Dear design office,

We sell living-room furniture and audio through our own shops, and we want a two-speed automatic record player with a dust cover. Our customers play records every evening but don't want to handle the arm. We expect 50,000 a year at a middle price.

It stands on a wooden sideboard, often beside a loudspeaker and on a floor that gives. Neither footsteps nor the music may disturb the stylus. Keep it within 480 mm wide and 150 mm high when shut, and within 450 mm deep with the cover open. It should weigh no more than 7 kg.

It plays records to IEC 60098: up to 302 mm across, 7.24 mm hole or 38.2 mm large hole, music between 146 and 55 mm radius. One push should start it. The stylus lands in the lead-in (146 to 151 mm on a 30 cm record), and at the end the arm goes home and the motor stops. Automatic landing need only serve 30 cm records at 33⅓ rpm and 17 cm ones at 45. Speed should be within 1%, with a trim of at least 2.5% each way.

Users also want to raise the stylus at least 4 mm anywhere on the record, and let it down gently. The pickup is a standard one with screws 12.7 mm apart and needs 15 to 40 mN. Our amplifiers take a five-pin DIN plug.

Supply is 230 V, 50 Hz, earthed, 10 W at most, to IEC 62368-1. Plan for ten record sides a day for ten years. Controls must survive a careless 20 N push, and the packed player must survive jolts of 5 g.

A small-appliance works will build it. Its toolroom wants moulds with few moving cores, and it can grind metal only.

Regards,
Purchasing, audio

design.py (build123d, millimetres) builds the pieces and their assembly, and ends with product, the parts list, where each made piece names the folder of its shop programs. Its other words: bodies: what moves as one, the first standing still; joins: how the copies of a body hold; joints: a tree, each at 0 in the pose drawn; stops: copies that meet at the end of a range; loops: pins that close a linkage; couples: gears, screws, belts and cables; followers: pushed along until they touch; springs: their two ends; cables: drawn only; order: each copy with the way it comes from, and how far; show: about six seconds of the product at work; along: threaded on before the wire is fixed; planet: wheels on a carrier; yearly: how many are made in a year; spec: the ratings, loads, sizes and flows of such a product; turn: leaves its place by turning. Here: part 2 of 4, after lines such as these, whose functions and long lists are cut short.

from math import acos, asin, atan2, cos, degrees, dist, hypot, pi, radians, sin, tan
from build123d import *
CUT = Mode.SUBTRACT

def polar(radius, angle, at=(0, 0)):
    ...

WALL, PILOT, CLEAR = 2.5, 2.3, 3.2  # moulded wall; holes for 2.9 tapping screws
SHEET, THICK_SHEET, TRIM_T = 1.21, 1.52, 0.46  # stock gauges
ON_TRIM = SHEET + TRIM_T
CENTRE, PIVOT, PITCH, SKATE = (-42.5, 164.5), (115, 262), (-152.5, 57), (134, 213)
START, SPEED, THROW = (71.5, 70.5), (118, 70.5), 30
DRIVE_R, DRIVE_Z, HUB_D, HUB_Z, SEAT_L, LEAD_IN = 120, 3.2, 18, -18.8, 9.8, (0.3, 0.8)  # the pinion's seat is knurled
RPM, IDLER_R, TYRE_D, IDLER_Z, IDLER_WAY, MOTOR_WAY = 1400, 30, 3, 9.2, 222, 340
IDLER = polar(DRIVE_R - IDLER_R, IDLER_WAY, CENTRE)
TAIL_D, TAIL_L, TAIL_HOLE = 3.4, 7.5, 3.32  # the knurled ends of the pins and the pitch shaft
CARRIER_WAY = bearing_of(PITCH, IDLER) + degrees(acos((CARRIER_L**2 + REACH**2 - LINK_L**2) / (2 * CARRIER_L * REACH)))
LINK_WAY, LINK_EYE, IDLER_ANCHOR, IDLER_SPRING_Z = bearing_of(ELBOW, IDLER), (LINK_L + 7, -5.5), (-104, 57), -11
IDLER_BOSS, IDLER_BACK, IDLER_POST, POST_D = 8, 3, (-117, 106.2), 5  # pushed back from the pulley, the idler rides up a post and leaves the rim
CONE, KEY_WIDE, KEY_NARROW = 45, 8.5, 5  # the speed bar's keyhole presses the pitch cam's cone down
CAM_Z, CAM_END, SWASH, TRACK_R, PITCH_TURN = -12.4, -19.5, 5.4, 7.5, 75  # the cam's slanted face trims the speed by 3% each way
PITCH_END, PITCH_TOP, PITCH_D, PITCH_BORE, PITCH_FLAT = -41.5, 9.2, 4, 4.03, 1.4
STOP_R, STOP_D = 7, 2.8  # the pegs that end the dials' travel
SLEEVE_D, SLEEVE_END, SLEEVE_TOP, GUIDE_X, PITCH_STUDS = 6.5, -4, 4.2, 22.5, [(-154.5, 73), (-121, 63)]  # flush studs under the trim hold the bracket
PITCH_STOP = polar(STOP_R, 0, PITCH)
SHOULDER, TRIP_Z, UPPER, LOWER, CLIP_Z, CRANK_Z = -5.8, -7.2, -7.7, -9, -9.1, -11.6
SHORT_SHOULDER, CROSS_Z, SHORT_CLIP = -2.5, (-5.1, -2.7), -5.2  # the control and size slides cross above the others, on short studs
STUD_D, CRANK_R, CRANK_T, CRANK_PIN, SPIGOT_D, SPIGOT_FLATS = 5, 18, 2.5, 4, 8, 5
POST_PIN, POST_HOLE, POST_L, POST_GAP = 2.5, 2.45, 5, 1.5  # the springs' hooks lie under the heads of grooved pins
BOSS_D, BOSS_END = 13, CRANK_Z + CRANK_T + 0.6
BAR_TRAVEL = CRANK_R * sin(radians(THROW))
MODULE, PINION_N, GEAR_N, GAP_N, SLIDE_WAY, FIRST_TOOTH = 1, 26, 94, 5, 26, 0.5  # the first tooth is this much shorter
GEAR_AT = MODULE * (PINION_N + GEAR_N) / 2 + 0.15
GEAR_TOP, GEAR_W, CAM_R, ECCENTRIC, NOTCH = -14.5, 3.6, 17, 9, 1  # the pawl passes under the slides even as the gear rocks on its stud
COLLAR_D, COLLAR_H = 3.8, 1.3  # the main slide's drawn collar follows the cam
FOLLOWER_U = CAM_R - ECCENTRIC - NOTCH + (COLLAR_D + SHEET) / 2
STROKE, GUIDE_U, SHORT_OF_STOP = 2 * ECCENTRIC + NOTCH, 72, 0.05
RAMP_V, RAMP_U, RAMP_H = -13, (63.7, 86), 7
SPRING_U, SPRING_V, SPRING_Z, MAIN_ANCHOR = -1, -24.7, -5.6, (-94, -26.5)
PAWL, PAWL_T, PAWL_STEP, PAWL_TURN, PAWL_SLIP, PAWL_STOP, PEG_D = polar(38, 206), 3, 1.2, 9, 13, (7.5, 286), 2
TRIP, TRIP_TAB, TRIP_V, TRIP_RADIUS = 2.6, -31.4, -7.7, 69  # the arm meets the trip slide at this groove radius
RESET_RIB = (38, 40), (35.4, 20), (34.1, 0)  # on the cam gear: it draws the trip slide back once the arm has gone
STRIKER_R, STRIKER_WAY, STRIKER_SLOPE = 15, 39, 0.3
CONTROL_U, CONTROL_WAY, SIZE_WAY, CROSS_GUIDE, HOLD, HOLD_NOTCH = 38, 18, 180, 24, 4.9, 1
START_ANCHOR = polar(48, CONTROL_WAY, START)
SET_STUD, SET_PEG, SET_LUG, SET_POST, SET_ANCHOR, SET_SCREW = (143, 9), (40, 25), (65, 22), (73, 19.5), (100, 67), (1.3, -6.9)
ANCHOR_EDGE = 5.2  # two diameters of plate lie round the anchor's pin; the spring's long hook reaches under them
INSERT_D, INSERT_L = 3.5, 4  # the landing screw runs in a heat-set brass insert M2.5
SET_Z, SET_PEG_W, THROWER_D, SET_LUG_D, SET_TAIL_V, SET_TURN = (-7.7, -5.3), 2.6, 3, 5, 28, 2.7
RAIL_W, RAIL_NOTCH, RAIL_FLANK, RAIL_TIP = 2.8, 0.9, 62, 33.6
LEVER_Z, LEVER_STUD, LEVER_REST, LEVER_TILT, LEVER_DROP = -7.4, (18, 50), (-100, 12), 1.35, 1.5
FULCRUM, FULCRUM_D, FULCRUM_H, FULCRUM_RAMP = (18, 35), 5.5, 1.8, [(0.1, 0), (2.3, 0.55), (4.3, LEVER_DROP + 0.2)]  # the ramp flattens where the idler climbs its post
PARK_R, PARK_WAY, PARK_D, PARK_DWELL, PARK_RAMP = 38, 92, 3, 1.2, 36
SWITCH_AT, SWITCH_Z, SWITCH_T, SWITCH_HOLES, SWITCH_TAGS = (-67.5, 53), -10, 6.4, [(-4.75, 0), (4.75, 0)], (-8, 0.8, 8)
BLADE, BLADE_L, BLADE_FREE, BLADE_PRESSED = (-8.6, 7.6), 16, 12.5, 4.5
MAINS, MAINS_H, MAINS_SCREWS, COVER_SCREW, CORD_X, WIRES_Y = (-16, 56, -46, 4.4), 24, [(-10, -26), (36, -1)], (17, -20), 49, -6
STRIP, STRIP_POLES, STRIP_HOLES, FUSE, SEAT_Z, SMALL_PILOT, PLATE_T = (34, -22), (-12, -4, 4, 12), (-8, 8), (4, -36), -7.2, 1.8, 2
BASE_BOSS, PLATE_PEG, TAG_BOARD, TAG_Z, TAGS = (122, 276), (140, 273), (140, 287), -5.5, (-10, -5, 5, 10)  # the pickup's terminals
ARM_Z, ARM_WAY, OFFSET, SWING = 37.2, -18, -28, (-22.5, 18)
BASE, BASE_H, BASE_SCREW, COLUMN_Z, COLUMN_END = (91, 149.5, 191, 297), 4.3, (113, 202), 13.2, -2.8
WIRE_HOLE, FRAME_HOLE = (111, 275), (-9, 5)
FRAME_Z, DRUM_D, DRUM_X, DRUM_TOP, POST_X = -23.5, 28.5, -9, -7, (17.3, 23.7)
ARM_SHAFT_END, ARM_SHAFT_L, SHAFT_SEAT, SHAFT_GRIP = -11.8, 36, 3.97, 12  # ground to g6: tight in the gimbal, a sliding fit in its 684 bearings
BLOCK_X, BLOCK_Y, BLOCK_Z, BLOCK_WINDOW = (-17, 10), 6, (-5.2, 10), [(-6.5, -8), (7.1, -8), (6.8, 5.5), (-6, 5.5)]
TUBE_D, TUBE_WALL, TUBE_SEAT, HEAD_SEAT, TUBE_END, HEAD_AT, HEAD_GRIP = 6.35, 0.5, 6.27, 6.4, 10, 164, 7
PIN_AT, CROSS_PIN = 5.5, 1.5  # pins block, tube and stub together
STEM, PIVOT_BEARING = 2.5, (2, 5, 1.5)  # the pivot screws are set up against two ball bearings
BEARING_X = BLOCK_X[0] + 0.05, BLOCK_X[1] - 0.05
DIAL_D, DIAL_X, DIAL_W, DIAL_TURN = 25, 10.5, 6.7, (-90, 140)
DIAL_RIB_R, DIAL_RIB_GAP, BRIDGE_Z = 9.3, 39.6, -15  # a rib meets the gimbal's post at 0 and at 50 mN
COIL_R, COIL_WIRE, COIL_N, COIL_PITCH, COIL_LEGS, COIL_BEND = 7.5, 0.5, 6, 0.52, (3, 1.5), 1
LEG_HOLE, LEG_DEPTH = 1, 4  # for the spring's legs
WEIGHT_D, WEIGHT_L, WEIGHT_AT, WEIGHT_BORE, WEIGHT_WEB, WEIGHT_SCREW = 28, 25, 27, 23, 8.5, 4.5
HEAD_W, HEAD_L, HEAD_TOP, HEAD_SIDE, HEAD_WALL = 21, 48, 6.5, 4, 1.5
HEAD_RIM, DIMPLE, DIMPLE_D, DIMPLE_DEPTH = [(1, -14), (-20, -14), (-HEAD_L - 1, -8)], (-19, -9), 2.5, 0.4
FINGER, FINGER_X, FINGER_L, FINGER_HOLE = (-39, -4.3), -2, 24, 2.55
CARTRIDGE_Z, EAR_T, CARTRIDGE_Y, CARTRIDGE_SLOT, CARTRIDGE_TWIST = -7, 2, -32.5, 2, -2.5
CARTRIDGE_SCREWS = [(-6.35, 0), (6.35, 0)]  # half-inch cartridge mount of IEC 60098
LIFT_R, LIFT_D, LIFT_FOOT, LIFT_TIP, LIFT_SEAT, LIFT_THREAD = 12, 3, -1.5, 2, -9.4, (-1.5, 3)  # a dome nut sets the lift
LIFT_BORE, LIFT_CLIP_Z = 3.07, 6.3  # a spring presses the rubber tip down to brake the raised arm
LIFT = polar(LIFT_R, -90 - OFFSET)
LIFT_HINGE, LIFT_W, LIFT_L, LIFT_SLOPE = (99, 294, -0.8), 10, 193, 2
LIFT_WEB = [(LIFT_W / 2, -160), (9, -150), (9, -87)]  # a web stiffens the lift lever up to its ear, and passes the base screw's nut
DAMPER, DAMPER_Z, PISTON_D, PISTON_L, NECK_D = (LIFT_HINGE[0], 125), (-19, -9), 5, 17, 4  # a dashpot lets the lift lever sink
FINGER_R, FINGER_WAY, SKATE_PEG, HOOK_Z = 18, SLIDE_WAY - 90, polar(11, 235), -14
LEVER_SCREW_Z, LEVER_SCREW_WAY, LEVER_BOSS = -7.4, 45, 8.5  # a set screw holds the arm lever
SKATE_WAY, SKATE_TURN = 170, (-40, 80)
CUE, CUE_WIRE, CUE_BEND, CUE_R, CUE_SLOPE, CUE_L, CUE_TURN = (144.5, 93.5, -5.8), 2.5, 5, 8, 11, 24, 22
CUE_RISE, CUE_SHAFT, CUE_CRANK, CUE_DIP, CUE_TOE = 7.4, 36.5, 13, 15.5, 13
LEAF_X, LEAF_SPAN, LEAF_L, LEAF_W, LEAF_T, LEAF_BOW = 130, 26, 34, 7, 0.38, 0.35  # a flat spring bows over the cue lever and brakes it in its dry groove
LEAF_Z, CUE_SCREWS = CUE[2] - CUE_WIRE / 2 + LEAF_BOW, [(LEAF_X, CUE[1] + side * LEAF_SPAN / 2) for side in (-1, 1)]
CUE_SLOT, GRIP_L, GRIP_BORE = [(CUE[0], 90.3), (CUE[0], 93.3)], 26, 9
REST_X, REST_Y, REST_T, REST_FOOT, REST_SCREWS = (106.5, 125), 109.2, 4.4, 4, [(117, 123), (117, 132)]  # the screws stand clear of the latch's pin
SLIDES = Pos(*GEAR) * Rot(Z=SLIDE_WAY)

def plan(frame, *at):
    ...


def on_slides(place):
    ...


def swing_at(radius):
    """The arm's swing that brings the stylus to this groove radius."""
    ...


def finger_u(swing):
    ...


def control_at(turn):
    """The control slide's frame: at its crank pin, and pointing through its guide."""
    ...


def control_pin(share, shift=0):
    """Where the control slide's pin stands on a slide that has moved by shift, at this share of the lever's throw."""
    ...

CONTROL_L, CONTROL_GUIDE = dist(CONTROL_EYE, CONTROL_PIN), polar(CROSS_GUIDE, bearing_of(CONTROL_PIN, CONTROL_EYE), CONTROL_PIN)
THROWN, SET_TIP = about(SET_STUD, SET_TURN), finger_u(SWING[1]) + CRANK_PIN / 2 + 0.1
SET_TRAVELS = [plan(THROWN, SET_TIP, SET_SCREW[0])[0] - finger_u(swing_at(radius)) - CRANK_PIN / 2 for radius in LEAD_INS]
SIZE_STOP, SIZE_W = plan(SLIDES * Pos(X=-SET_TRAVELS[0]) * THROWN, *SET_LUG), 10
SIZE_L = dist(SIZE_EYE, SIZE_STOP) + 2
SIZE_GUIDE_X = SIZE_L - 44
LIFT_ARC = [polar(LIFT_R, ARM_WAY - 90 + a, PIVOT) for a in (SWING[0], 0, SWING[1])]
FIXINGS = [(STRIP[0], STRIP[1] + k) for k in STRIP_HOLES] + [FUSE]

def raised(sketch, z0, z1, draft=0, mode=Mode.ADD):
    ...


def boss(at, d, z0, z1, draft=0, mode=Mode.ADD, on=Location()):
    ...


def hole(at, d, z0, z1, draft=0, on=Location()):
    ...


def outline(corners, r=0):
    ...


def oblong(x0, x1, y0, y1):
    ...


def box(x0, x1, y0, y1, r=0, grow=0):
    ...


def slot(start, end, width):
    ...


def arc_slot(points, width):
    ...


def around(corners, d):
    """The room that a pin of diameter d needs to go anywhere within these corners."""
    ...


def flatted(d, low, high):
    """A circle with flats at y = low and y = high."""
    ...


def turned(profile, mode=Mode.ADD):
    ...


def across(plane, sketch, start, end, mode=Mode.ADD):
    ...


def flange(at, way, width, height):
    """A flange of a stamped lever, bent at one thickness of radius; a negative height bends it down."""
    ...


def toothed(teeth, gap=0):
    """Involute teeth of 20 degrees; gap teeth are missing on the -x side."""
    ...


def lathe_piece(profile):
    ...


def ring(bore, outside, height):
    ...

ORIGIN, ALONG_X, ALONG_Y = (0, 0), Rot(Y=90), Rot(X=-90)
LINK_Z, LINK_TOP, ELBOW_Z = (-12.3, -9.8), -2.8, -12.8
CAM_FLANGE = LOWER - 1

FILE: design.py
def make_pitch_bracket():
    x, y = PITCH
    with BuildPart() as piece:
        raised(outline([(x - 12, y - 12), (-99, y - 12), (-99, y + 15), (x + 10, y + 21), (x - 12, y + 21)], 4), 0, -PLATE_T)
        raised(slot((IDLER_POST[0] - 3, y), IDLER_POST, POST_D) + outline([(x + 16, y), (IDLER_POST[0] - 3, y), IDLER_POST, (IDLER_POST[0] - 6, IDLER_POST[1])]), 0, -PLATE_T)
        boss(IDLER_POST, POST_D, -PLATE_T, LINK_Z[1] + 1.2, 0.6)
        boss(PITCH, 21, -PLATE_T, UPPER, 1)
        hole(PITCH, 17, UPPER, -PLATE_T, 1)
        boss(PITCH, SLEEVE_D, SLEEVE_END, 0)
        boss(PITCH, SLEEVE_D, 0, SLEEVE_TOP, 0.6)
        boss((x + GUIDE_X, y), 5.8, -PLATE_T, UPPER, 1)
        boss((x + GUIDE_X, y), 4, UPPER, CAM_FLANGE - 0.5)
        boss(PITCH_STOP, STOP_D, 0, ON_TRIM + 1.1)
        boss(IDLER_ANCHOR, 6, -PLATE_T, IDLER_SPRING_Z + POST_GAP / 2, 1)
        hole(IDLER_ANCHOR, POST_HOLE, IDLER_SPRING_Z, IDLER_SPRING_Z + POST_L)
        hole(IDLER_ANCHOR, 3, 0, IDLER_SPRING_Z + POST_L, 1)
        hole(PITCH, PITCH_BORE, UPPER, SLEEVE_TOP)
        hole(PITCH_STUDS, CLEAR + 0.3, -PLATE_T, 0)
    return piece.part


def make_pitch_knob():
    with BuildPart() as piece:
        turned([(3.6, ON_TRIM + 0.3), (12, ON_TRIM + 0.3), (12, ON_TRIM + 1.3), (5.3, ON_TRIM + 3), (5, PITCH_TOP + 1), (4.5, PITCH_TOP + 1.5), (0, PITCH_TOP + 1.5), (0, SLEEVE_TOP), (3.5, SLEEVE_TOP)])
        raised(arc_slot([polar(STOP_R, k * PITCH_TURN) for k in (-1, 0, 1)], STOP_D + 0.1), ON_TRIM, ON_TRIM + 1.3, mode=CUT)
        for way in range(120, 280, 22):
            raised(Rot(Z=way) * box(9.2, 12, -0.3, 0.3), ON_TRIM + 1.2, SLEEVE_TOP + 1, mode=CUT)
        raised(Rot(Z=CARRIER_WAY) * flatted(TAIL_HOLE, -PITCH_D, PITCH_FLAT), SLEEVE_TOP, PITCH_TOP, mode=CUT)
    return piece.part


def make_speed_bar():
    pin = (SPEED[0] - PITCH[0], SPEED[1] - CRANK_R - PITCH[1])
    with BuildPart() as piece:
        raised(outline([(-18, -12), (5, -12), (20, -17.5), (pin[0] + 6, -17.5), (pin[0] + 6, pin[1] + 6), (pin[0] - 6, pin[1] + 6), (pin[0] - 16, -10),
                        (42, -10), (27, 6), (10, 12), (-18, 12)], 2), 0, SHEET)
        hole(ORIGIN, 2 * KEY_WIDE, 0, SHEET)
        raised(outline([polar(KEY_WIDE, 116), (-8.6, KEY_NARROW), (-8.6, -KEY_NARROW), polar(KEY_WIDE, -116)]) + slot((-BAR_TRAVEL - 1, 0), (-7, 0), 2 * KEY_NARROW), 0, SHEET, mode=CUT)
        raised(slot((GUIDE_X - BAR_TRAVEL + 0.1, 0), (GUIDE_X - 0.1, 0), 4.2), 0, SHEET, mode=CUT)
        hole(pin, CRANK_PIN + 0.2, 0, SHEET)
    return piece.part


# Controls
def spigot(top):
    """A knob's shaft, with two flats and a pilot hole for its crank."""
    boss(ORIGIN, SPIGOT_D, top, CRANK_Z + CRANK_T, 0.55)
    raised(flatted(SPIGOT_D - 0.3, -SPIGOT_FLATS / 2, SPIGOT_FLATS / 2), CRANK_Z + CRANK_T, CRANK_Z + 0.1)
    hole(ORIGIN, PILOT + 0.1, CRANK_Z, top + 3.8, 0.55)


def make_control_lever():
    with BuildPart() as piece:
        raised(box(2, 30, -1.9, 1.9), ON_TRIM + 0.4, ON_TRIM + 11.5, 2)
        across(Plane.XZ, outline([(0, ON_TRIM + 4), (5, ON_TRIM + 5.5), (16, ON_TRIM + 11.5), (0, ON_TRIM + 11.5)]), -2, 2, CUT)
        boss(ORIGIN, 10, ON_TRIM, ON_TRIM + 6.7, 1)
        spigot(ON_TRIM)
    return piece.part


def crank_arms(*ways):
    boss(ORIGIN, 14, 0, CRANK_T)
    for way in ways:
        raised(slot(ORIGIN, polar(CRANK_R, way), 8), 0, CRANK_T)
    raised(flatted(SPIGOT_D - 0.2, -SPIGOT_FLATS / 2 - 0.03, SPIGOT_FLATS / 2 + 0.03), 0, CRANK_T, mode=CUT)


def crank_pin(way):
    """A pin whose shoulder carries the eye of a slide."""
    boss(polar(CRANK_R, way), 6, CRANK_T, SHORT_CLIP - CRANK_Z, 1)
    boss(polar(CRANK_R, way), CRANK_PIN, CRANK_T, CROSS_Z[1] - CRANK_Z)
    hole(polar(CRANK_R, way), POST_HOLE, -CRANK_T, SHORT_CLIP - CRANK_Z - 1)


def make_crank():
    with BuildPart() as piece:
        crank_arms(0)
        boss((CRANK_R, 0), 6, CRANK_T, CRANK_T + CRANK_Z - HOOK_Z - POST_GAP / 2)
        hole((CRANK_R, 0), POST_HOLE, 0, 6)
    return piece.part


def make_start_crank():
    with BuildPart() as piece:
        crank_arms(CONTROL_WAY + 90)
        boss(polar(CRANK_R, CONTROL_WAY + 90), 6, 0, HOOK_Z + POST_GAP / 2 - CRANK_Z)
        crank_pin(CONTROL_WAY + 90)
    return piece.part


def make_speed_crank():
    with BuildPart() as piece:
        crank_arms(0, SIZE_WAY + 90)
        crank_pin(SIZE_WAY + 90)
        boss((CRANK_R, 0), CRANK_PIN, CRANK_T, CRANK_T + 3)
    return piece.part


def make_control_block():
    _, y, z = CUE
    with BuildPart() as piece:
        raised(outline([(63, 47), (131, 47), (140, 80), (140, 110), (124, 138), (111, 138), (111, 80), (63, 80)], 3), 0, -WALL)
        boss([START, SPEED], BOSS_D, -WALL, BOSS_END, 1)
        hole([START, SPEED], SPIGOT_D + 0.2, 0, BOSS_END, 0.55)
        raised(box(113, 138, y - 3.2, y + 3.2), -WALL, LEAF_Z, 1)
        raised(slot(*CUE_SCREWS, 1.8), -WALL, LEAF_Z, 1)
        boss(CUE_SCREWS, 6.5, -WALL, LEAF_Z, 1)
        boss(REST_SCREWS, 6.5, -WALL, BOSS_END, 1)
        raised(box(DAMPER[0] + 6, 114, DAMPER[1] - 2.7, DAMPER[1] - 0.3), 0, DAMPER_Z[0], 0.55)
        raised(box(DAMPER[0] + 3, DAMPER[0] + 7, DAMPER[1] - 2.6, DAMPER[1] - 0.4), DAMPER_Z[1], DAMPER_Z[0], 0.55)
        boss(DAMPER, 9, DAMPER_Z[1], DAMPER_Z[0], 1)
        hole(DAMPER, PISTON_D + 0.1, *DAMPER_Z)  # filmed with silicone oil of 100 000 cSt: the stylus sinks 6 mm a second
        hole(CUE_SCREWS + REST_SCREWS, PILOT, 0, BOSS_END)
        boss(START_ANCHOR, 6.4, -WALL, HOOK_Z + POST_GAP / 2, 1)
        hole(START_ANCHOR, POST_HOLE, HOOK_Z + POST_L, HOOK_Z)
        hole(START_ANCHOR, 3, 0, HOOK_Z + POST_L, 1)
        across(Plane.YZ, slot((y, z - 0.1), (y, z - 3), CUE_WIRE + 0.2), 112, 139, CUT)  # the cue lever turns here
    return piece.part


def make_control_slide():
    (low, high), guide = CROSS_Z, CONTROL_L - CROSS_GUIDE
    thrower = plan(control_at(0).inverse() * SLIDES, CONTROL_U + 4.5, SET_TAIL_V + THROWER_D / 2)
    ends = [(dist(control_at(side * THROW).position, (*CONTROL_GUIDE, 0)) + side * 0.1, 0) for side in (1, -1)]
    with BuildPart() as piece:
        raised(slot(ORIGIN, (guide, 0), 8) + slot((guide - 14, 0), (CONTROL_L, 0), 10.5) + slot((CONTROL_L, 0), thrower, 6), low, high)
        boss((CONTROL_L, 0), CRANK_PIN, low, LOWER - 0.1)
        boss(thrower, THROWER_D, low, SET_Z[0] + 0.2)
        hole(ORIGIN, CRANK_PIN + 0.2, low, high)
        raised(slot(*ends, STUD_D + 0.2), low, high, mode=CUT)
    return piece.part


def make_size_slide():
    """At 33 rpm its end stops the set-down for a 30 cm record."""
    half = SIZE_W / 2
    with BuildPart() as piece:
        raised(outline([(0, -2), (45, -2), (SIZE_GUIDE_X - 8, -half), (SIZE_L, -half), (SIZE_L, half), (SIZE_GUIDE_X - 8, half), (0, 3)], 0.8), *CROSS_Z)
        boss(ORIGIN, 8, *CROSS_Z)
        hole(ORIGIN, CRANK_PIN + 0.1, *CROSS_Z)
        raised(slot((SIZE_GUIDE_X - 0.5, 0), (SIZE_GUIDE_X + BAR_TRAVEL + 0.5, 0), STUD_D + 0.1), *CROSS_Z, mode=CUT)
    return piece.part


# The cycle
PINION_TOP, PINION_BORE, CAM_TOP = GEAR_TOP + PAWL_STEP - 0.4, HUB_D - 0.1, LOWER - 0.3

def pinion_moulding():
    with BuildPart() as piece:
        raised(toothed(PINION_N), HUB_Z, PINION_TOP)
        boss(ORIGIN, 23, PINION_TOP, HUB_Z + SEAT_L, 1)
        raised(Rot(Z=STRIKER_WAY) * outline([(11, -1.2), (STRIKER_R - STRIKER_SLOPE, -1.2), (STRIKER_R + 0.04, -0.2), (STRIKER_R - 0.2, 1), (11, 2)]), PINION_TOP, HUB_Z + SEAT_L, 0.6)
        hole(ORIGIN, PINION_BORE - 0.2, HUB_Z, 0, 0.6)
    return piece.part

def make_pinion():
    with BuildPart() as piece:
        add(pinion_moulding())
        hole(ORIGIN, PINION_BORE, HUB_Z, 0)
    return piece.part


def make_cam_gear():
    tip = MODULE * (GEAR_N / 2 + 1)
    with BuildPart() as piece:
        raised(toothed(GEAR_N, GAP_N), GEAR_TOP - GEAR_W, GEAR_TOP)
        raised(Rot(Z=180 - 180 * (GAP_N + 1) / GEAR_N) * box(tip - FIRST_TOOTH, tip + 1, -1.2, 1.2), GEAR_TOP - GEAR_W, GEAR_TOP, mode=CUT)
        hole(ORIGIN, GEAR_N * MODULE - 8, GEAR_TOP - GEAR_W, GEAR_TOP - WALL)
        boss((-ECCENTRIC, 0), 2 * CAM_R, CAM_TOP, GEAR_TOP, -0.55)
        hole((-ECCENTRIC, 0), 2 * CAM_R - 5, CAM_TOP, GEAR_TOP, 1)
        hole((FOLLOWER_U + 0.6, 0), COLLAR_D + SHEET + 1.2, CAM_TOP, LOWER - COLLAR_H - 1)  # parks the gear
        boss(ORIGIN, 8, GEAR_TOP, CAM_TOP, 1)
        boss(ORIGIN, 9, GEAR_TOP - WALL, HUB_Z, 1)
        boss((-ECCENTRIC, 0), 3, GEAR_TOP - WALL, HUB_Z, 1)  # takes the gate, where nothing passes
        boss(PAWL, 6.4, GEAR_TOP - WALL, GEAR_TOP - GEAR_W)
        boss(polar(*PAWL_STOP, PAWL), PEG_D, GEAR_TOP, GEAR_TOP + 3)
        raised(arc_slot([polar(*at) for at in RESET_RIB], 2), GEAR_TOP, GEAR_TOP + 2.5)
        hole(ORIGIN, STUD_D + 0.2, HUB_Z, 0)
        hole(PAWL, 2.95, HUB_Z, 0)
    return piece.part


PAWL_TIP, PLATE_LUG, PLATE_PEGS = (-10.1, 20.6), (TRIP_TAB - PAWL[0] - PEG_D / 2 - 0.05, TRIP_V - 1 - PAWL[1]), (-7.5, 4)


def make_pawl():
    """The trip plate carries it in by friction and back by the outer peg. On start and stop the trip slide pushes it in directly."""
    (x, y), top = PAWL_TIP, PAWL_STEP + PAWL_T
    track = lambda peg, ways, d: arc_slot([plan(Rot(Z=way), *peg) for way in ways], d)
    with BuildPart() as piece:
        raised(outline([(x, y), (x + 5, y), (1.2, 11), (1.2, 8.5), (0.3, 7), (0.5, 3), (3.4, -1), (6, -9), (-2.5, -11.5), (-3.8, -1), (-8, 5.5)]), PAWL_STEP, top)
        boss(ORIGIN, 7.8, PAWL_STEP, top)
        raised(track(polar(*PAWL_STOP), (0, -PAWL_TURN / 2, -PAWL_TURN), PEG_D + 0.1), PAWL_STEP, top, mode=CUT)
        raised(track(PLATE_LUG, (-10, 0, PAWL_SLIP), PEG_D + 0.1), PAWL_STEP, top, mode=CUT)
        raised(track(PLATE_PEGS, (0, 15, 30), PEG_D + 0.1), PAWL_STEP, top, mode=CUT)
        hole(ORIGIN, 5.6, top, top - 1.9)
        hole(ORIGIN, 3.12, PAWL_STEP, top)
    return piece.part


def make_trip_plate():
    """The trip slide pushes its inner peg. The pinion's teeth push its heel back as the cam gear ends its turn."""
    heel = [plan(Pos(*PAWL).inverse(), *polar(GEAR_AT - MODULE * (PINION_N / 2 + 1) - 0.1, way)) for way in (190, 194.5, 199)]
    with BuildPart() as piece:
        raised(outline([*heel, (-2, -3), (3, 1), (PLATE_LUG[0] + 1.2, PLATE_LUG[1] + 1), (-2, 16), (-6, 16)], 0.5), 0, PAWL_STEP)
        boss(ORIGIN, 7.6, 0, PAWL_STEP)
        boss([PLATE_LUG, PLATE_PEGS], PEG_D, PAWL_STEP, PAWL_STEP + PAWL_T)
        hole(ORIGIN, 3.12, 0, PAWL_STEP)
    return piece.part


TRIP_FLANGE = ((TRIP_TAB + 2 * SHEET, TRIP_V), 180, 4, -6.8)
RAMP_FLANGE = ((sum(RAMP_U) / 2, RAMP_V), -90, RAMP_U[1] - RAMP_U[0], RAMP_H)
RAMP_CUT = [(RAMP_U[1] - 7.5, RAMP_H), (RAMP_U[1], RAMP_H - 2.8), (RAMP_U[1], RAMP_H)]
SPRING_FLANGE, SPRING_CUT = ((SPRING_U, SPRING_V), -90, 7, RAMP_H), oblong(SPRING_U - 0.8, SPRING_U + 0.8, SPRING_Z - 0.3 - LOWER, RAMP_H)


def make_trip_slide():
    """The arm or the control slide pushes it against the trip plate, and the cam gear draws it back."""
    front, end, u = TRIP_FLANGE[0][0], finger_u(swing_at(TRIP_RADIUS)) - CRANK_PIN / 2, CONTROL_U
    vee = [control_pin(share, -TRIP * (abs(share) > 0.5)) for share in (-1.03, -0.9, -0.2, 0.2, 0.9, 1.03)]
    with BuildPart() as piece:
        raised(outline([(front, TRIP_V - 2), (front + 5, TRIP_V - 2), (-6, -5), (8, -5), (11, -3), (u - 8, -3), (u - 2, -13.5), (u + 7, -13.5), (u + 9, -3), (GUIDE_U - 8, -3),
                        (GUIDE_U - 5, -5), (GUIDE_U + 8, -5), (GUIDE_U + 11, -3), (end, -3), (end, 3),
                        (GUIDE_U + 11, 3), (GUIDE_U + 8, 5), (GUIDE_U - 5, 5), (GUIDE_U - 8, 3), (u + 9, 3), (u + 9, 13.5), (u + 0.5, 13.5), (u - 8, 3), (11, 3), (8, 5), (-5, 5),
                        (front + 4, TRIP_V + 2), (front, TRIP_V + 2)], 0.6), 0, SHEET)
        flange(*TRIP_FLANGE)
        raised(around(vee + [control_pin(share, -TRIP - 0.5) for share in (1.03, -1.03)], CRANK_PIN), 0, SHEET, mode=CUT)
        for stud in (0, GUIDE_U):
            raised(slot((stud + 0.1, 0), (stud + TRIP + 0.1, 0), STUD_D + 0.2), 0, SHEET, mode=CUT)
    return piece.part


def make_main_slide():
    end, (u0, u1), (fu, fv) = finger_u(SWING[1]) - CRANK_PIN / 2 - STROKE - SHORT_OF_STOP, RAMP_U, FULCRUM
    half = lambda side: [control_pin(side * 0.85, HOLD + HOLD_NOTCH), control_pin(side * 0.98, HOLD), control_pin(side * 1.02, HOLD), control_pin(side * 1.02, STROKE + 1)]
    window = [control_pin(0, -0.1), *half(1), *half(-1)[::-1]]
    (u, v), peg = plan(THROWN, *SET_PEG), SET_PEG_W / 2
    floor, foot = v + peg, u + peg - STROKE + 0.3
    edge, root = floor - RAIL_NOTCH, foot - SET_PEG_W - 1
    rail = [(root, floor), (foot, floor), (foot + RAIL_NOTCH / tan(radians(RAIL_FLANK)), edge), (RAIL_TIP, edge), (RAIL_TIP, edge + 1.5), (RAIL_TIP - 1.5, edge + RAIL_W), (root, edge + RAIL_W)]
    with BuildPart() as piece:
        raised(outline([(-25, -7), (SPRING_U - 7, -7), (SPRING_U - 7, SPRING_V), (SPRING_U + 7, SPRING_V), (SPRING_U + 14, -15), (44, -15), (u0 - 4, RAMP_V), (u1 + 4, RAMP_V),
                        (u1 + 12, -4), (end, -4), (end, 4), (88, 4), (80, 7), (52, 7), (47, 31), (fu + 8, fv + 7), (fu - 7, fv + 7), (fu - 7, 7), (-25, 7)], 1), 0, SHEET)
        for place, cut in (RAMP_FLANGE, RAMP_CUT), (SPRING_FLANGE, SPRING_CUT):
            flange(*place)
            across(Plane.XZ, outline(cut), -place[0][1], 3 - place[0][1], CUT)
        for stud in (0, GUIDE_U):
            raised(slot((stud - STROKE - 0.3, 0), (stud + 0.3, 0), STUD_D + 0.2), 0, SHEET, mode=CUT)
        raised(around(window, CRANK_PIN), 0, SHEET, mode=CUT)
        raised(box(root, SET_PEG[0] + 2.5, edge - 7, SET_PEG[1] + peg + 0.3, 0.6) - outline(rail), 0, SHEET, mode=CUT)
        boss((FOLLOWER_U, 0), COLLAR_D + SHEET, 0, -COLLAR_H)
        hole((FOLLOWER_U, 0), COLLAR_D, -COLLAR_H, SHEET)
        boss(FULCRUM, FULCRUM_D + SHEET, SHEET, SHEET + FULCRUM_H)
        hole(FULCRUM, FULCRUM_D, 0, SHEET + FULCRUM_H)
    return piece.part


HOOK_U = SET_TIP + 2.2, SET_STUD[0] - 4.5


def set_down_moulding():
    (low, high), (u, v), (pu, pv), peg = SET_Z, SET_STUD, SET_PEG, SET_PEG_W / 2
    far = polar(SET_TRAVELS[1] - 0.1, -SET_TURN, SET_STUD)
    with BuildPart() as piece:
        raised(outline([(pu - 2.2, pv - 1.5), (pu + 10, pv - 2.5), (100, 7.5), (HOOK_U[1], 7), (HOOK_U[1], 11.8), (108, 12.3), (76, 23), (pu + 13, SET_TAIL_V), (pu - 2.2, SET_TAIL_V)], 0.5), low, high)
        raised(slot(SET_STUD, far, 10.6), CLIP_Z + 0.1, SHOULDER - 0.1)
        for end in CLIP_Z + 0.1, high:
            raised(box(*HOOK_U, SET_SCREW[0], v - 1), low, end, 0.55)
        for side in (-1, 1):  # the hook is twice as wide and high as its insert
            raised(box(*HOOK_U, SET_SCREW[0] - INSERT_D, SET_SCREW[0] + INSERT_D), low, SET_SCREW[1] + side * INSERT_D, 0.55)
        raised(Pos(*SET_PEG) * Rot(Z=-SET_TURN) * box(-peg, peg, -peg, peg, 0.2), low, LOWER - 0.1)
        boss(SET_LUG, SET_LUG_D, high, CROSS_Z[1])
        boss(SET_POST, 5.6, high, high + 1.2)
        hole(SET_LUG, 2, low, CROSS_Z[1])
        hole(SET_POST, POST_HOLE, low, 0)
        raised(slot((u + 0.1, v), far, STUD_D + 0.2), CLIP_Z, 0, mode=CUT)
    return piece.part


def make_set_down_slide():
    """A set screw in its hook pushes the arm lever's finger, and sets where the stylus lands."""
    with BuildPart() as piece:
        add(set_down_moulding())
        hole((-SET_SCREW[1], SET_SCREW[0]), INSERT_D, *HOOK_U, on=ALONG_X)
    return piece.part


def make_switch_lever():
    (fu, fv), (pu, pv), (bu, bv), (su, sv) = FULCRUM, on_slides(PIVOT), LEVER_REST, LEVER_STUD
    nose, finger, dwell = fv + (FULCRUM_D + SHEET) / 2, pv + PARK_R - PARK_D / 2, polar(PARK_R, PARK_WAY - PARK_DWELL, (pu, pv))[0]
    blade = SWITCH_AT[1] - polar(BLADE_L, BLADE_PRESSED, BLADE)[1] - 0.15
    back = IDLER_WAY - 90 - SLIDE_WAY
    fork = Pos(*polar(IDLER_BACK - IDLER_BOSS / 2, back, on_slides(IDLER))) * Rot(Z=back - 90)
    tip = polar(6.5, -PARK_RAMP, (dwell, finger))
    shift = radians(LEVER_TILT) * (sv - bv), radians(LEVER_TILT) * (su - bu)
    with BuildPart() as piece:
        raised(outline([plan(fork, -5, 0), plan(fork, -5, -6), plan(fork, 16, -6), (bu + 11, bv - 6), (-72, 28), (fu - 14, nose + 2), (fu - 3, nose),
                        *[(fu + u, nose + v) for u, v in FULCRUM_RAMP], (fu + 20, nose + LEVER_DROP + 0.5), (fu + 24, 45), (tip[0] - 4, 46), tip, (dwell, finger), (dwell - 8, finger),
                        (90, 58), (fu, 59), (-40, blade), (-84, blade), (bu - 8, bv + 9), plan(fork, 11, 0)], 0.6), 0, SHEET)
        raised(slot((su, sv + 0.1), (su, sv + LEVER_DROP), STUD_D + 0.2), 0, SHEET, mode=CUT)
        raised(box(bu - shift[0] - 0.4, bu + 0.4, bv - 0.6, bv + shift[1], 0.2, STUD_D / 2), 0, SHEET, mode=CUT)
    return piece.part


LEVER_SCREW = Rot(Z=LEVER_SCREW_WAY) * Pos(Z=LEVER_SCREW_Z) * ALONG_X


def arm_lever_casting():
    low, high, finger, park = CRANK_Z - 0.2, CRANK_Z + 2.3, polar(FINGER_R, FINGER_WAY), polar(PARK_R, SLIDE_WAY + PARK_WAY - SWING[1])
    with BuildPart() as piece:
        for end, width in (finger, 6), (SKATE_PEG, 6), (park, 4):
            raised(slot(ORIGIN, end, width), low, high)
        boss(ORIGIN, 10, low, high)
        boss(ORIGIN, 9, high, COLUMN_END - 0.6, 1)
        boss(ORIGIN, 5.6, COLUMN_END - 0.6, COLUMN_END)
        boss(finger, CRANK_PIN + 0.04, high, SHOULDER + 0.3, 1)
        boss(park, PARK_D + 0.08, high, SHOULDER - 0.1, 1)
        boss(SKATE_PEG, 6, low, HOOK_Z + POST_GAP / 2)
        raised(Rot(Z=LEVER_SCREW_WAY) * box(0, LEVER_BOSS, -3.2, 3.2), low, COLUMN_END - 0.8, 1)
        hole(ORIGIN, 3.6, low, COLUMN_END, 1.5)
    return piece.part


def make_arm_lever():
    with BuildPart() as piece:
        add(arm_lever_casting())
        hole(ORIGIN, 4.03, CRANK_Z - 1, 0)
        hole(SKATE_PEG, POST_PIN, HOOK_Z, 0)
        hole(ORIGIN, 3, 0, LEVER_BOSS, on=LEVER_SCREW)
    return piece.part


def make_terminal_plate():
    (x, y, z), anchor = LIFT_HINGE, plan(SLIDES, *SET_ANCHOR)
    left, front = anchor[0] - ANCHOR_EDGE, anchor[1] - ANCHOR_EDGE
    with BuildPart() as piece:
        raised(outline([(left, front), (80, front), (85, 286), (110.5, 286), (117.5, 269), (147, 269), (147, 300), (left, 300)], 2), 0, -PLATE_T)
        raised(box(x - 13, x + 13, y - 5, y + 5, 1), -PLATE_T, -PLATE_T - 2.5)
        raised(box(x - LIFT_W / 2 - 0.1, x + LIFT_W / 2 + 0.1, y - 10, y + 3), 0, -PLATE_T, mode=CUT)
        raised(box(x - 10, x + 10, y - 1.4, y + 1.4), 0, z - SHEET / 2 - 0.05, mode=CUT)
        raised(Pos(*TAG_BOARD) * box(-0.8, 0.8, -12, 12), -PLATE_T, TAG_Z, 1)
        boss(TAG_BOARD, 5, -PLATE_T, TAG_Z, 1)
        hole(TAG_BOARD, SMALL_PILOT, TAG_Z, 0, 0.55)
        boss(anchor, 6, -PLATE_T, -2.8)
        hole(anchor, POST_HOLE, 0, -2.8)
        boss(PLATE_PEG, 3, 0, SHEET)
        hole(BASE_BOSS, CLEAR, 0, -PLATE_T)
    return piece.part


# The mains box
MAINS_WALL = 1.8
MAINS_NOTCHES = [(box(-10.1, 10.1, 0, MAINS[3] + 1), SWITCH_Z), (box(CORD_X - 3.1, CORD_X + 3.1, MAINS[2] - 1, MAINS[2] + 3), -PLATE_T - 6.1),
                 (box(MAINS[1] - 3, MAINS[1] + 1, WIRES_Y - 3, WIRES_Y + 3), -PLATE_T - 3)]


def make_switch_plate():
    pad = SWITCH_Z + SWITCH_T
    with BuildPart() as piece:
        raised(box(*MAINS, 3), 0, -PLATE_T)
        raised(box(-9.9, 9.9, -2.9, MAINS[3]), -PLATE_T, pad)
        boss(SWITCH_HOLES, 2.3, pad, SWITCH_Z + 1, 0.55)
        for x, y in FIXINGS:  # seats of the terminal strip and the fuse holder
            raised(Pos(x, y) * box(-5, 5, -0.8, 0.8), -PLATE_T, SEAT_Z, 1)
        boss(FIXINGS, 5, -PLATE_T, SEAT_Z, 1)
        hole(FIXINGS, SMALL_PILOT, SEAT_Z, 0, 0.55)
        boss(MAINS_SCREWS, 6.2, -PLATE_T, -9.5, 1)
        hole(MAINS_SCREWS, PILOT + 0.05, 0, -8, 0.55)
        boss(COVER_SCREW, 7, -PLATE_T, MAINS_WALL - MAINS_H, 1)
        hole(COVER_SCREW, 3.6, 0, 10 - MAINS_H, 1)
        hole(COVER_SCREW, PILOT + 0.05, MAINS_WALL - MAINS_H, 10 - MAINS_H, 0.55)
    return piece.part


def make_switch_cover():
    with BuildPart() as piece:
        raised(box(*MAINS, 3), -PLATE_T, -MAINS_H, 1)
        raised(box(*MAINS, 3, -MAINS_WALL), -PLATE_T, MAINS_WALL - MAINS_H, 1, CUT)
        for notch, depth in MAINS_NOTCHES:
            raised(notch, -PLATE_T, depth, 0.55, CUT)
        hole(COVER_SCREW, CLEAR, -MAINS_H, MAINS_WALL - MAINS_H)
    return piece.part


# Arm
def make_arm_base():
    top, skin = SHEET + BASE_H, 1.8
    with BuildPart() as piece:
        raised(box(*BASE, 2.5), SHEET, top, 2)
        raised(box(*BASE, 2.5, -skin), SHEET, top - skin, 2, CUT)
        boss(PIVOT, 14, top, COLUMN_Z - 1.1, 1.5)
        boss(PIVOT, 13.1, top - skin, COLUMN_END + 1.1, 0.6)
        boss(SKATE, BOSS_D + 0.3, top - skin, BOSS_END, 1)
        boss([BASE_SCREW, BASE_BOSS], 8, top - skin, SHEET, 1)
        boss(WIRE_HOLE, 5.9, top - skin, -0.6, 1)  # lines the wires' hole
        boss(BASE_BOSS, 6.5, top, top + 4.5, 1)
        boss(polar(STOP_R, SKATE_WAY + sum(SKATE_TURN) / 2, SKATE), STOP_D, top, top + 0.9)  # the dial's stop
        hole(PIVOT, 7.8, COLUMN_END, COLUMN_Z, 1)
        for mouth, floor in (COLUMN_Z - 1.1, COLUMN_Z - 4), (COLUMN_END + 1.1, COLUMN_END + 4):  # crush ribs grip two 684 bearings
            hole(PIVOT, 9.15, mouth, floor)
            boss([polar(4.95, way, PIVOT) for way in range(0, 360, 45)], 1, mouth, floor)
        hole(SKATE, SPIGOT_D + 0.2, top, BOSS_END, 0.55)
        hole(BASE_BOSS, PILOT + 0.05, SHEET, top + 3, 0.55)
        hole(BASE_SCREW, 4.4, SHEET, top)
        hole(WIRE_HOLE, 3.5, top, -0.6, 1)
        raised(arc_slot(LIFT_ARC, LIFT_D + 0.3), SHEET, top, mode=CUT)
    return piece.part


SKATE_Z = SHEET + BASE_H


def make_skate_dial():
    middle = sum(SKATE_TURN) / 2
    with BuildPart() as piece:
        turned([(0, SKATE_Z), (14, SKATE_Z), (14, SKATE_Z + 1.6), (5, SKATE_Z + 2.6), (3, SKATE_Z + 2.6), (3, SKATE_Z + 5.6), (0, SKATE_Z + 5.6)])
        for way in range(0, 360, 20):
            raised(Rot(Z=way) * box(11.8, 14, -0.25, 0.25), SKATE_Z + 1.45, SKATE_Z + 3, mode=CUT)
        raised(arc_slot([polar(STOP_R, middle - a) for a in (SKATE_TURN[0], middle, SKATE_TURN[1])], STOP_D + 0.1), SKATE_Z, SKATE_Z + 1, mode=CUT)
        spigot(SKATE_Z)
    return piece.part


def make_skate_knob():
    return lathe_piece([(3.4, 0), (5.1, 0), (4.9, 8.5), (4.4, 9), (0, 9), (0, 7), (2.8, 7), (3.03, 3), (3.03, 0.5)])

def gimbal_casting():
    with BuildPart() as piece:
        boss((DRUM_X, 0), DRUM_D, FRAME_Z, DRUM_TOP, 1.5)
        raised(box(0, POST_X[0] + 1, -5.2, 5.2), FRAME_Z, BRIDGE_Z, 1.5)
        raised(box(*POST_X, -5.4, 5.4), FRAME_Z, 6, 1)
        raised(box(-POST_X[1], -POST_X[0], -4.6, 4.6), FRAME_Z, 4.5, 1)
        chamfer(piece.edges().filter_by(Axis.X).filter_by_position(Axis.Z, 4, 7), 2)
        raised(slot(ORIGIN, LIFT, 4), FRAME_Z, LIFT_SEAT - 0.5, 1.5)
        boss(LIFT, 7, FRAME_Z, LIFT_SEAT, 1.5)
        hole((DRUM_X, 0), DRUM_D - 4.5, FRAME_Z, DRUM_TOP - 2, 2)
        raised(box(6.5, 16, -3, 3), FRAME_Z, FRAME_Z + 6.3, 2, CUT)
        boss(ORIGIN, 8.6, DRUM_TOP - 1, FRAME_Z, 1.5)
        boss(ORIGIN, 5.6, FRAME_Z, COLUMN_Z - ARM_Z)
        hole(ORIGIN, 3.5, COLUMN_Z - ARM_Z, FRAME_Z + 11, 2)
        hole(LIFT, 2.7, FRAME_Z, FRAME_Z + 8, 2)
        hole(FRAME_HOLE, 4, DRUM_TOP - 2, DRUM_TOP)
    return piece.part


def make_gimbal():
    with BuildPart() as piece:
        add(gimbal_casting())
        hole(ORIGIN, SHAFT_SEAT, FRAME_Z - 1, FRAME_Z + SHAFT_GRIP)
        hole(LIFT, LIFT_BORE, FRAME_Z, 0)
        hole(ORIGIN, 4, -POST_X[1], POST_X[1], on=ALONG_X)
    return piece.part


def block_moulding():
    (x0, x1), (low, high), skew = BLOCK_X, BLOCK_Z, Rot(Z=-OFFSET)
    with BuildPart() as piece:
        raised(box(x0, x1, -BLOCK_Y, BLOCK_Y), low, high, 0.6)
        chamfer(piece.edges().filter_by(Axis.Y).group_by(Axis.Z)[-1].sort_by(Axis.X)[0], 4.5)
        boss(ORIGIN, 10, 2, TUBE_END, on=skew * ALONG_Y)
        across(Plane.XZ.rotated((0, 0, -OFFSET)), outline([(-5.1, low), (5.1, low), (5, 0), (-5, 0)]), -TUBE_END, -2)
        raised(box(x0 + 3.4, x1 - 2.8, 1.7 - BLOCK_Y, BLOCK_Y - 3), low, high - 3.5, 0.6, CUT)
        across(Plane.XZ, outline(BLOCK_WINDOW, 2.5), 0, BLOCK_Y, CUT)
        raised(skew * box(-2.2, 2.2, 0, TUBE_END - 3), low, 2, 1, CUT)
        hole(plan(skew, 0, PIN_AT), CROSS_PIN, 2, 6)
    return piece.part


BEARING_SEAT, BEARING_RELIEF = PIVOT_BEARING[1] - 0.03, 3.8


def make_pivot_block():
    with BuildPart() as piece:
        add(block_moulding())
        hole(ORIGIN, TUBE_SEAT, -2, TUBE_END, on=Rot(Z=-OFFSET) * ALONG_Y)
        hole(ORIGIN, BEARING_RELIEF, *BLOCK_X, on=ALONG_X)
        for x, way in zip(BEARING_X, (1, -1)):
            hole(ORIGIN, BEARING_SEAT, x - way, x + way * PIVOT_BEARING[2], on=ALONG_X)
        hole((-COIL_R, 0), LEG_HOLE, BLOCK_X[1] - LEG_DEPTH, BLOCK_X[1], on=ALONG_X)
    return piece.part


SCREW_SEAT, SCREW_HEAD, SCREW_END = POST_X[1] + 0.1, 7.5, 29.6  # the heads stand clear of the posts, so the screws take up all end play
SCREW_RELIEF, KEY_HOLES, KEY_D, KEY_DEPTH = (1.5, 2, SCREW_SEAT - 1.1, SCREW_SEAT), [(-2.3, 0), (2.3, 0)], 1.2, 2


def pivot_profile(shoulder):
    r, end = PIVOT_BEARING[0] / 2, shoulder - PIVOT_BEARING[2]
    return [(0, end), (r - 0.3, end), (r, end + 0.3), (r, shoulder), (STEM / 2, shoulder), (STEM / 2, POST_X[0] + 0.5), (1.5, POST_X[0] + 0.5), (2, POST_X[0] + 1),
            (2, SCREW_SEAT), (SCREW_HEAD / 2, SCREW_SEAT), (SCREW_HEAD / 2, SCREW_END), (0, SCREW_END)]


def pivot_screw(shoulder):
    with BuildPart() as piece:
        turned(pivot_profile(shoulder))
        turned(oblong(*SCREW_RELIEF), CUT)
        hole(KEY_HOLES, KEY_D, SCREW_END, SCREW_END - KEY_DEPTH)
    return piece.part


def make_pivot_screw():
    return pivot_screw(-BEARING_X[0])


def make_dial_screw():
    return pivot_screw(BEARING_X[1])


def make_force_dial():
    r = DIAL_D / 2
    with BuildPart() as piece:
        turned([(STEM / 2 + 0.1, -0.35), (1.9, -0.35), (3, 0.5), (3.1, DIAL_W - 1.6), (r - 2, DIAL_W - 1.6), (r - 1.8, 0), (r, 0), (r - 0.1, DIAL_W - 1), (r - 1.5, DIAL_W), (STEM / 2 + 0.1, DIAL_W)])
        for way in range(180 - DIAL_TURN[1], 181 - DIAL_TURN[0], 23):
            raised(Rot(Z=way) * box(r - 0.3, r, -0.25, 0.25), 2.8, DIAL_W, mode=CUT)
        first, last = DIAL_RIB_GAP - DIAL_TURN[0], 360 - DIAL_RIB_GAP - DIAL_TURN[1]
        raised(arc_slot([polar(DIAL_RIB_R, way) for way in (first, (first + last) / 2, last)], 1.6), DIAL_W, DIAL_W + 1.5)
        hole((-COIL_R, 0), LEG_HOLE, 0, DIAL_W)
    return piece.part


def wire(path, d):
    with BuildPart() as piece:
        with BuildSketch(Plane(path @ 0, z_dir=path % 0)):
            Circle(d / 2)
        sweep(path=path)
    return piece.part


COIL_LAG = degrees(atan2(COIL_BEND, COIL_R))
COIL_H = (COIL_N - COIL_LAG / 180) * COIL_PITCH


def make_force_spring():
    with BuildPart() as piece:
        add(Pos(Z=-COIL_WIRE / 2) * ring(2 * COIL_R - COIL_WIRE, 2 * COIL_R + COIL_WIRE, COIL_H + COIL_WIRE))
        for side, z, length in zip((-1, 1), (0, COIL_H), COIL_LEGS):
            leg = polar(hypot(COIL_R, COIL_BEND), 180)
            with BuildLine(mode=Mode.PRIVATE) as path:
                FilletPolyline((*polar(COIL_R, 180 - side * (COIL_LAG + 1)), z), (*leg, z), (*leg, z + side * (COIL_BEND + length)), radius=COIL_BEND)
            add(wire(path.wire(), COIL_WIRE - 0.02))
    return piece.part


TUBE_L, WIRE_EXIT, WIRE_D, STUB_SEAT, STUB_DEPTH = HEAD_AT + HEAD_GRIP, -2, 3, 5.6, 9


def make_arm_tube():
    with BuildPart() as piece:
        boss(ORIGIN, TUBE_D, -TUBE_L, TUBE_END, on=ALONG_Y)
        hole(ORIGIN, TUBE_D - 2 * TUBE_WALL, -TUBE_L, TUBE_END, on=ALONG_Y)
        hole(ORIGIN, STUB_SEAT, TUBE_END - STUB_DEPTH, TUBE_END, on=ALONG_Y)
        hole((0, PIN_AT), CROSS_PIN, -TUBE_D, TUBE_D)
        hole((0, WIRE_EXIT), WIRE_D, 0, -TUBE_D)  # for the wires
    return piece.part


STUB_R, STUB_COLLAR, STUB_END = STUB_SEAT / 2 + 0.01, (20, 23), 42
STUB_RELIEF = (2.3, 3, STUB_COLLAR[1], STUB_COLLAR[1] + 2)
STUB_PROFILE = [(0, 2), (STUB_R - 0.3, 2), (STUB_R, 2.6), (STUB_R, TUBE_END), (3.2, TUBE_END), (3.2, STUB_COLLAR[0]), (3.8, STUB_COLLAR[0]), (3.8, STUB_COLLAR[1]),
                (3, STUB_COLLAR[1]), (3, STUB_END - 0.6), (2.4, STUB_END), (0, STUB_END)]


def make_weight_stub():
    with BuildPart() as piece:
        turned(STUB_PROFILE)
        turned(oblong(*STUB_RELIEF), CUT)
        hole((0, -PIN_AT), CROSS_PIN, -TUBE_D, TUBE_D, on=ALONG_Y)
    return piece.part


WEIGHT_PROFILE = [(0, 0), (WEIGHT_D / 2 - 0.5, 0), (WEIGHT_D / 2, 0.5), (WEIGHT_D / 2, 3), (WEIGHT_D / 2 - 0.4, 3.4), (WEIGHT_D / 2 - 0.4, WEIGHT_L - 0.6), (WEIGHT_D / 2 - 1, WEIGHT_L), (0, WEIGHT_L)]


def make_counterweight():
    with BuildPart() as piece:
        turned(WEIGHT_PROFILE)
        hole(ORIGIN, 6, 0, WEIGHT_L)
        hole(ORIGIN, WEIGHT_BORE, WEIGHT_WEB, WEIGHT_L)
        hole((0, -WEIGHT_SCREW), 3, 0, WEIGHT_D, on=ALONG_Y)  # for the lock screw
    return piece.part


HEAD_SOCKET = Pos(-HEAD_SIDE, 0, -HEAD_TOP) * Rot(Z=-OFFSET)


def headshell_moulding():
    half, low = HEAD_W / 2, HEAD_RIM[0][1]
    with BuildPart() as piece:
        raised(box(-half, half, -HEAD_L, 0), low, 0, 1)
        chamfer(piece.edges().filter_by(Axis.Y).group_by(Axis.Z)[-1], 2.6)
        with BuildPart(mode=CUT) as room:  # less the block for the tube
            raised(box(-half, half, -HEAD_L, 0, grow=-HEAD_WALL), low, -HEAD_WALL, 1)
            chamfer(room.edges().filter_by(Axis.Y).group_by(Axis.Z)[-1], 1.8)
            raised(outline([(-half, 0), (1.8, 0), (3.2, -5.5), (-4.5, -9), (-half, -4)]), 0, -HEAD_TOP - 4.5, 1, CUT)
        across(Plane.YZ, outline([*HEAD_RIM[1:], (HEAD_RIM[2][0], low)]), -half, half, CUT)
        hole([(x, -24.5 - 6.5 * k) for x in (-3.2, 3.2) for k in range(4)], 2.4, 0, -0.8)
        hole(plan(HEAD_SOCKET, 0, -4.3), 4, -HEAD_TOP - 5, -3.4, 1)
    return piece.part


def make_headshell():
    with BuildPart() as piece:
        add(headshell_moulding())
        hole(ORIGIN, HEAD_SEAT, 3, -12, on=HEAD_SOCKET * ALONG_Y)
        hole((-FINGER[1], FINGER[0]), FINGER_HOLE, 0, HEAD_W / 2, on=ALONG_X)
        hole((-DIMPLE[1], DIMPLE[0]), DIMPLE_D, HEAD_W / 2 - DIMPLE_DEPTH, HEAD_W / 2, on=ALONG_X)
    return piece.part


HOLDER_BACK, LOCK_HOLE = 3.6, 2.45


def holder_moulding():
    y, half, top = CARTRIDGE_Y, HEAD_W / 2 - HEAD_WALL - 0.2, CARTRIDGE_Z + 2
    with BuildPart() as piece:
        raised(box(-half, half, y - CARTRIDGE_SLOT - 2.6, y + CARTRIDGE_SLOT + 2.6, 0.5), CARTRIDGE_Z, top)
        raised(box(-HOLDER_BACK, HOLDER_BACK, FINGER[0] - 3.5, y + 7, 0.5), CARTRIDGE_Z, -HEAD_WALL, 0.6)
        raised(box(1.6 - HOLDER_BACK, HOLDER_BACK - 1.6, FINGER[0] + 2.8, y + 5.4), -HEAD_WALL, top, 1, CUT)
        for x, _ in CARTRIDGE_SCREWS:
            raised(slot((x, y - CARTRIDGE_SLOT), (x, y + CARTRIDGE_SLOT), 2.7), CARTRIDGE_Z, top, mode=CUT)
    return piece.part


def make_cartridge_holder():
    with BuildPart() as piece:
        add(holder_moulding())
        hole((-FINGER[1], FINGER[0]), LOCK_HOLE, -HOLDER_BACK, HOLDER_BACK, on=ALONG_X)
    return piece.part


LIFT_TOP = ARM_Z + LIFT_SEAT
LIFT_END = LIFT_FOOT + LIFT_TIP - LIFT_TOP
LIFT_GROOVE = (1.15, LIFT_D, LIFT_CLIP_Z - LIFT_TOP, LIFT_CLIP_Z + 0.7 - LIFT_TOP)  # for a DIN 6799 clip


def make_lift_pin():
    with BuildPart() as piece:
        boss(ORIGIN, LIFT_D, LIFT_END, LIFT_THREAD[1])
        chamfer(piece.edges().filter_by(GeomType.CIRCLE), 0.3)
        turned(oblong(*LIFT_GROOVE), CUT)
    return piece.part


def make_lift_lever():
    half, ear = LIFT_W / 2, LIFT_ARC[1][1] - LIFT_HINGE[1]
    with BuildPart() as piece:
        raised(outline([(-half, -LIFT_L), (half, -LIFT_L), *LIFT_WEB, (half + 14, ear - 4), (half + 14, ear + 3), (half, ear + 6), (half, -1.2), (half + 4.5, -1.2),
                        (half + 4.5, 1.2), (-half - 4.5, 1.2), (-half - 4.5, -1.2), (-half, -1.2)], 0.6), -SHEET / 2, SHEET / 2)
        hole((0, -DAMPER_REACH), NECK_D + 0.5, -SHEET, SHEET)
    return piece.part


DAMPER_REACH, PISTON_GROOVE = LIFT_HINGE[1] - DAMPER[1], (1.6, NECK_D, 1.5, 2.15)  # for a DIN 6799 clip
PISTON_PROFILE = [(0, -PISTON_L), (PISTON_D / 2 - 0.3, -PISTON_L), (PISTON_D / 2, 0.3 - PISTON_L), (PISTON_D / 2, 0), (NECK_D / 2, 0), (NECK_D / 2, 2.7), (0, 2.7)]
PISTON_Z = LIFT_HINGE[2] + SHEET / 2 - (DAMPER_REACH - 3.8) * tan(radians(LIFT_SLOPE)) - PISTON_GROOVE[2]


def make_piston():
    with BuildPart() as piece:
        turned(PISTON_PROFILE)
        turned(oblong(*PISTON_GROOVE), CUT)
    return piece.part


CUE_KNEE = CUE_RISE + CUE_R * tan(radians(45 - CUE_SLOPE / 2))
CUE_HANDLE = Pos(Z=CUE_KNEE) * Rot(X=CUE_SLOPE) * Pos(Y=CUE_KNEE - CUE_RISE + CUE_L)


def make_cue_lever():
    y, z = polar(CUE_CRANK, -CUE_DIP)
    with BuildLine() as path:
        corners = FilletPolyline((-CUE_SHAFT - CUE_TOE, y, z), (-CUE_SHAFT, y, z), (-CUE_SHAFT, 0, 0), (0, 0, 0), (0, 0, CUE_RISE), radius=CUE_BEND)
        knee = TangentArc(corners @ 1, (0, *polar(CUE_R, 90 + CUE_SLOPE, (CUE_R, CUE_RISE))), tangent=(0, 0, 1))
        Line(knee @ 1, CUE_HANDLE.position)
    return wire(path.wire(), CUE_WIRE)


def make_cue_spring():
    with BuildPart() as piece:
        raised(box(-LEAF_W / 2, LEAF_W / 2, -LEAF_L / 2, LEAF_L / 2, 1.5), 0, LEAF_T)
        hole([(0, side * LEAF_SPAN / 2) for side in (-1, 1)], CLEAR, 0, LEAF_T)
    return piece.part


def make_cue_grip():
    r = CUE_WIRE / 2
    return lathe_piece([(r + 0.11, 0), (2.35, 0), (2.6, GRIP_L - 0.4), (2.2, GRIP_L), (0, GRIP_L), (0, GRIP_L - 4), (r - 0.1, GRIP_L - 4)])
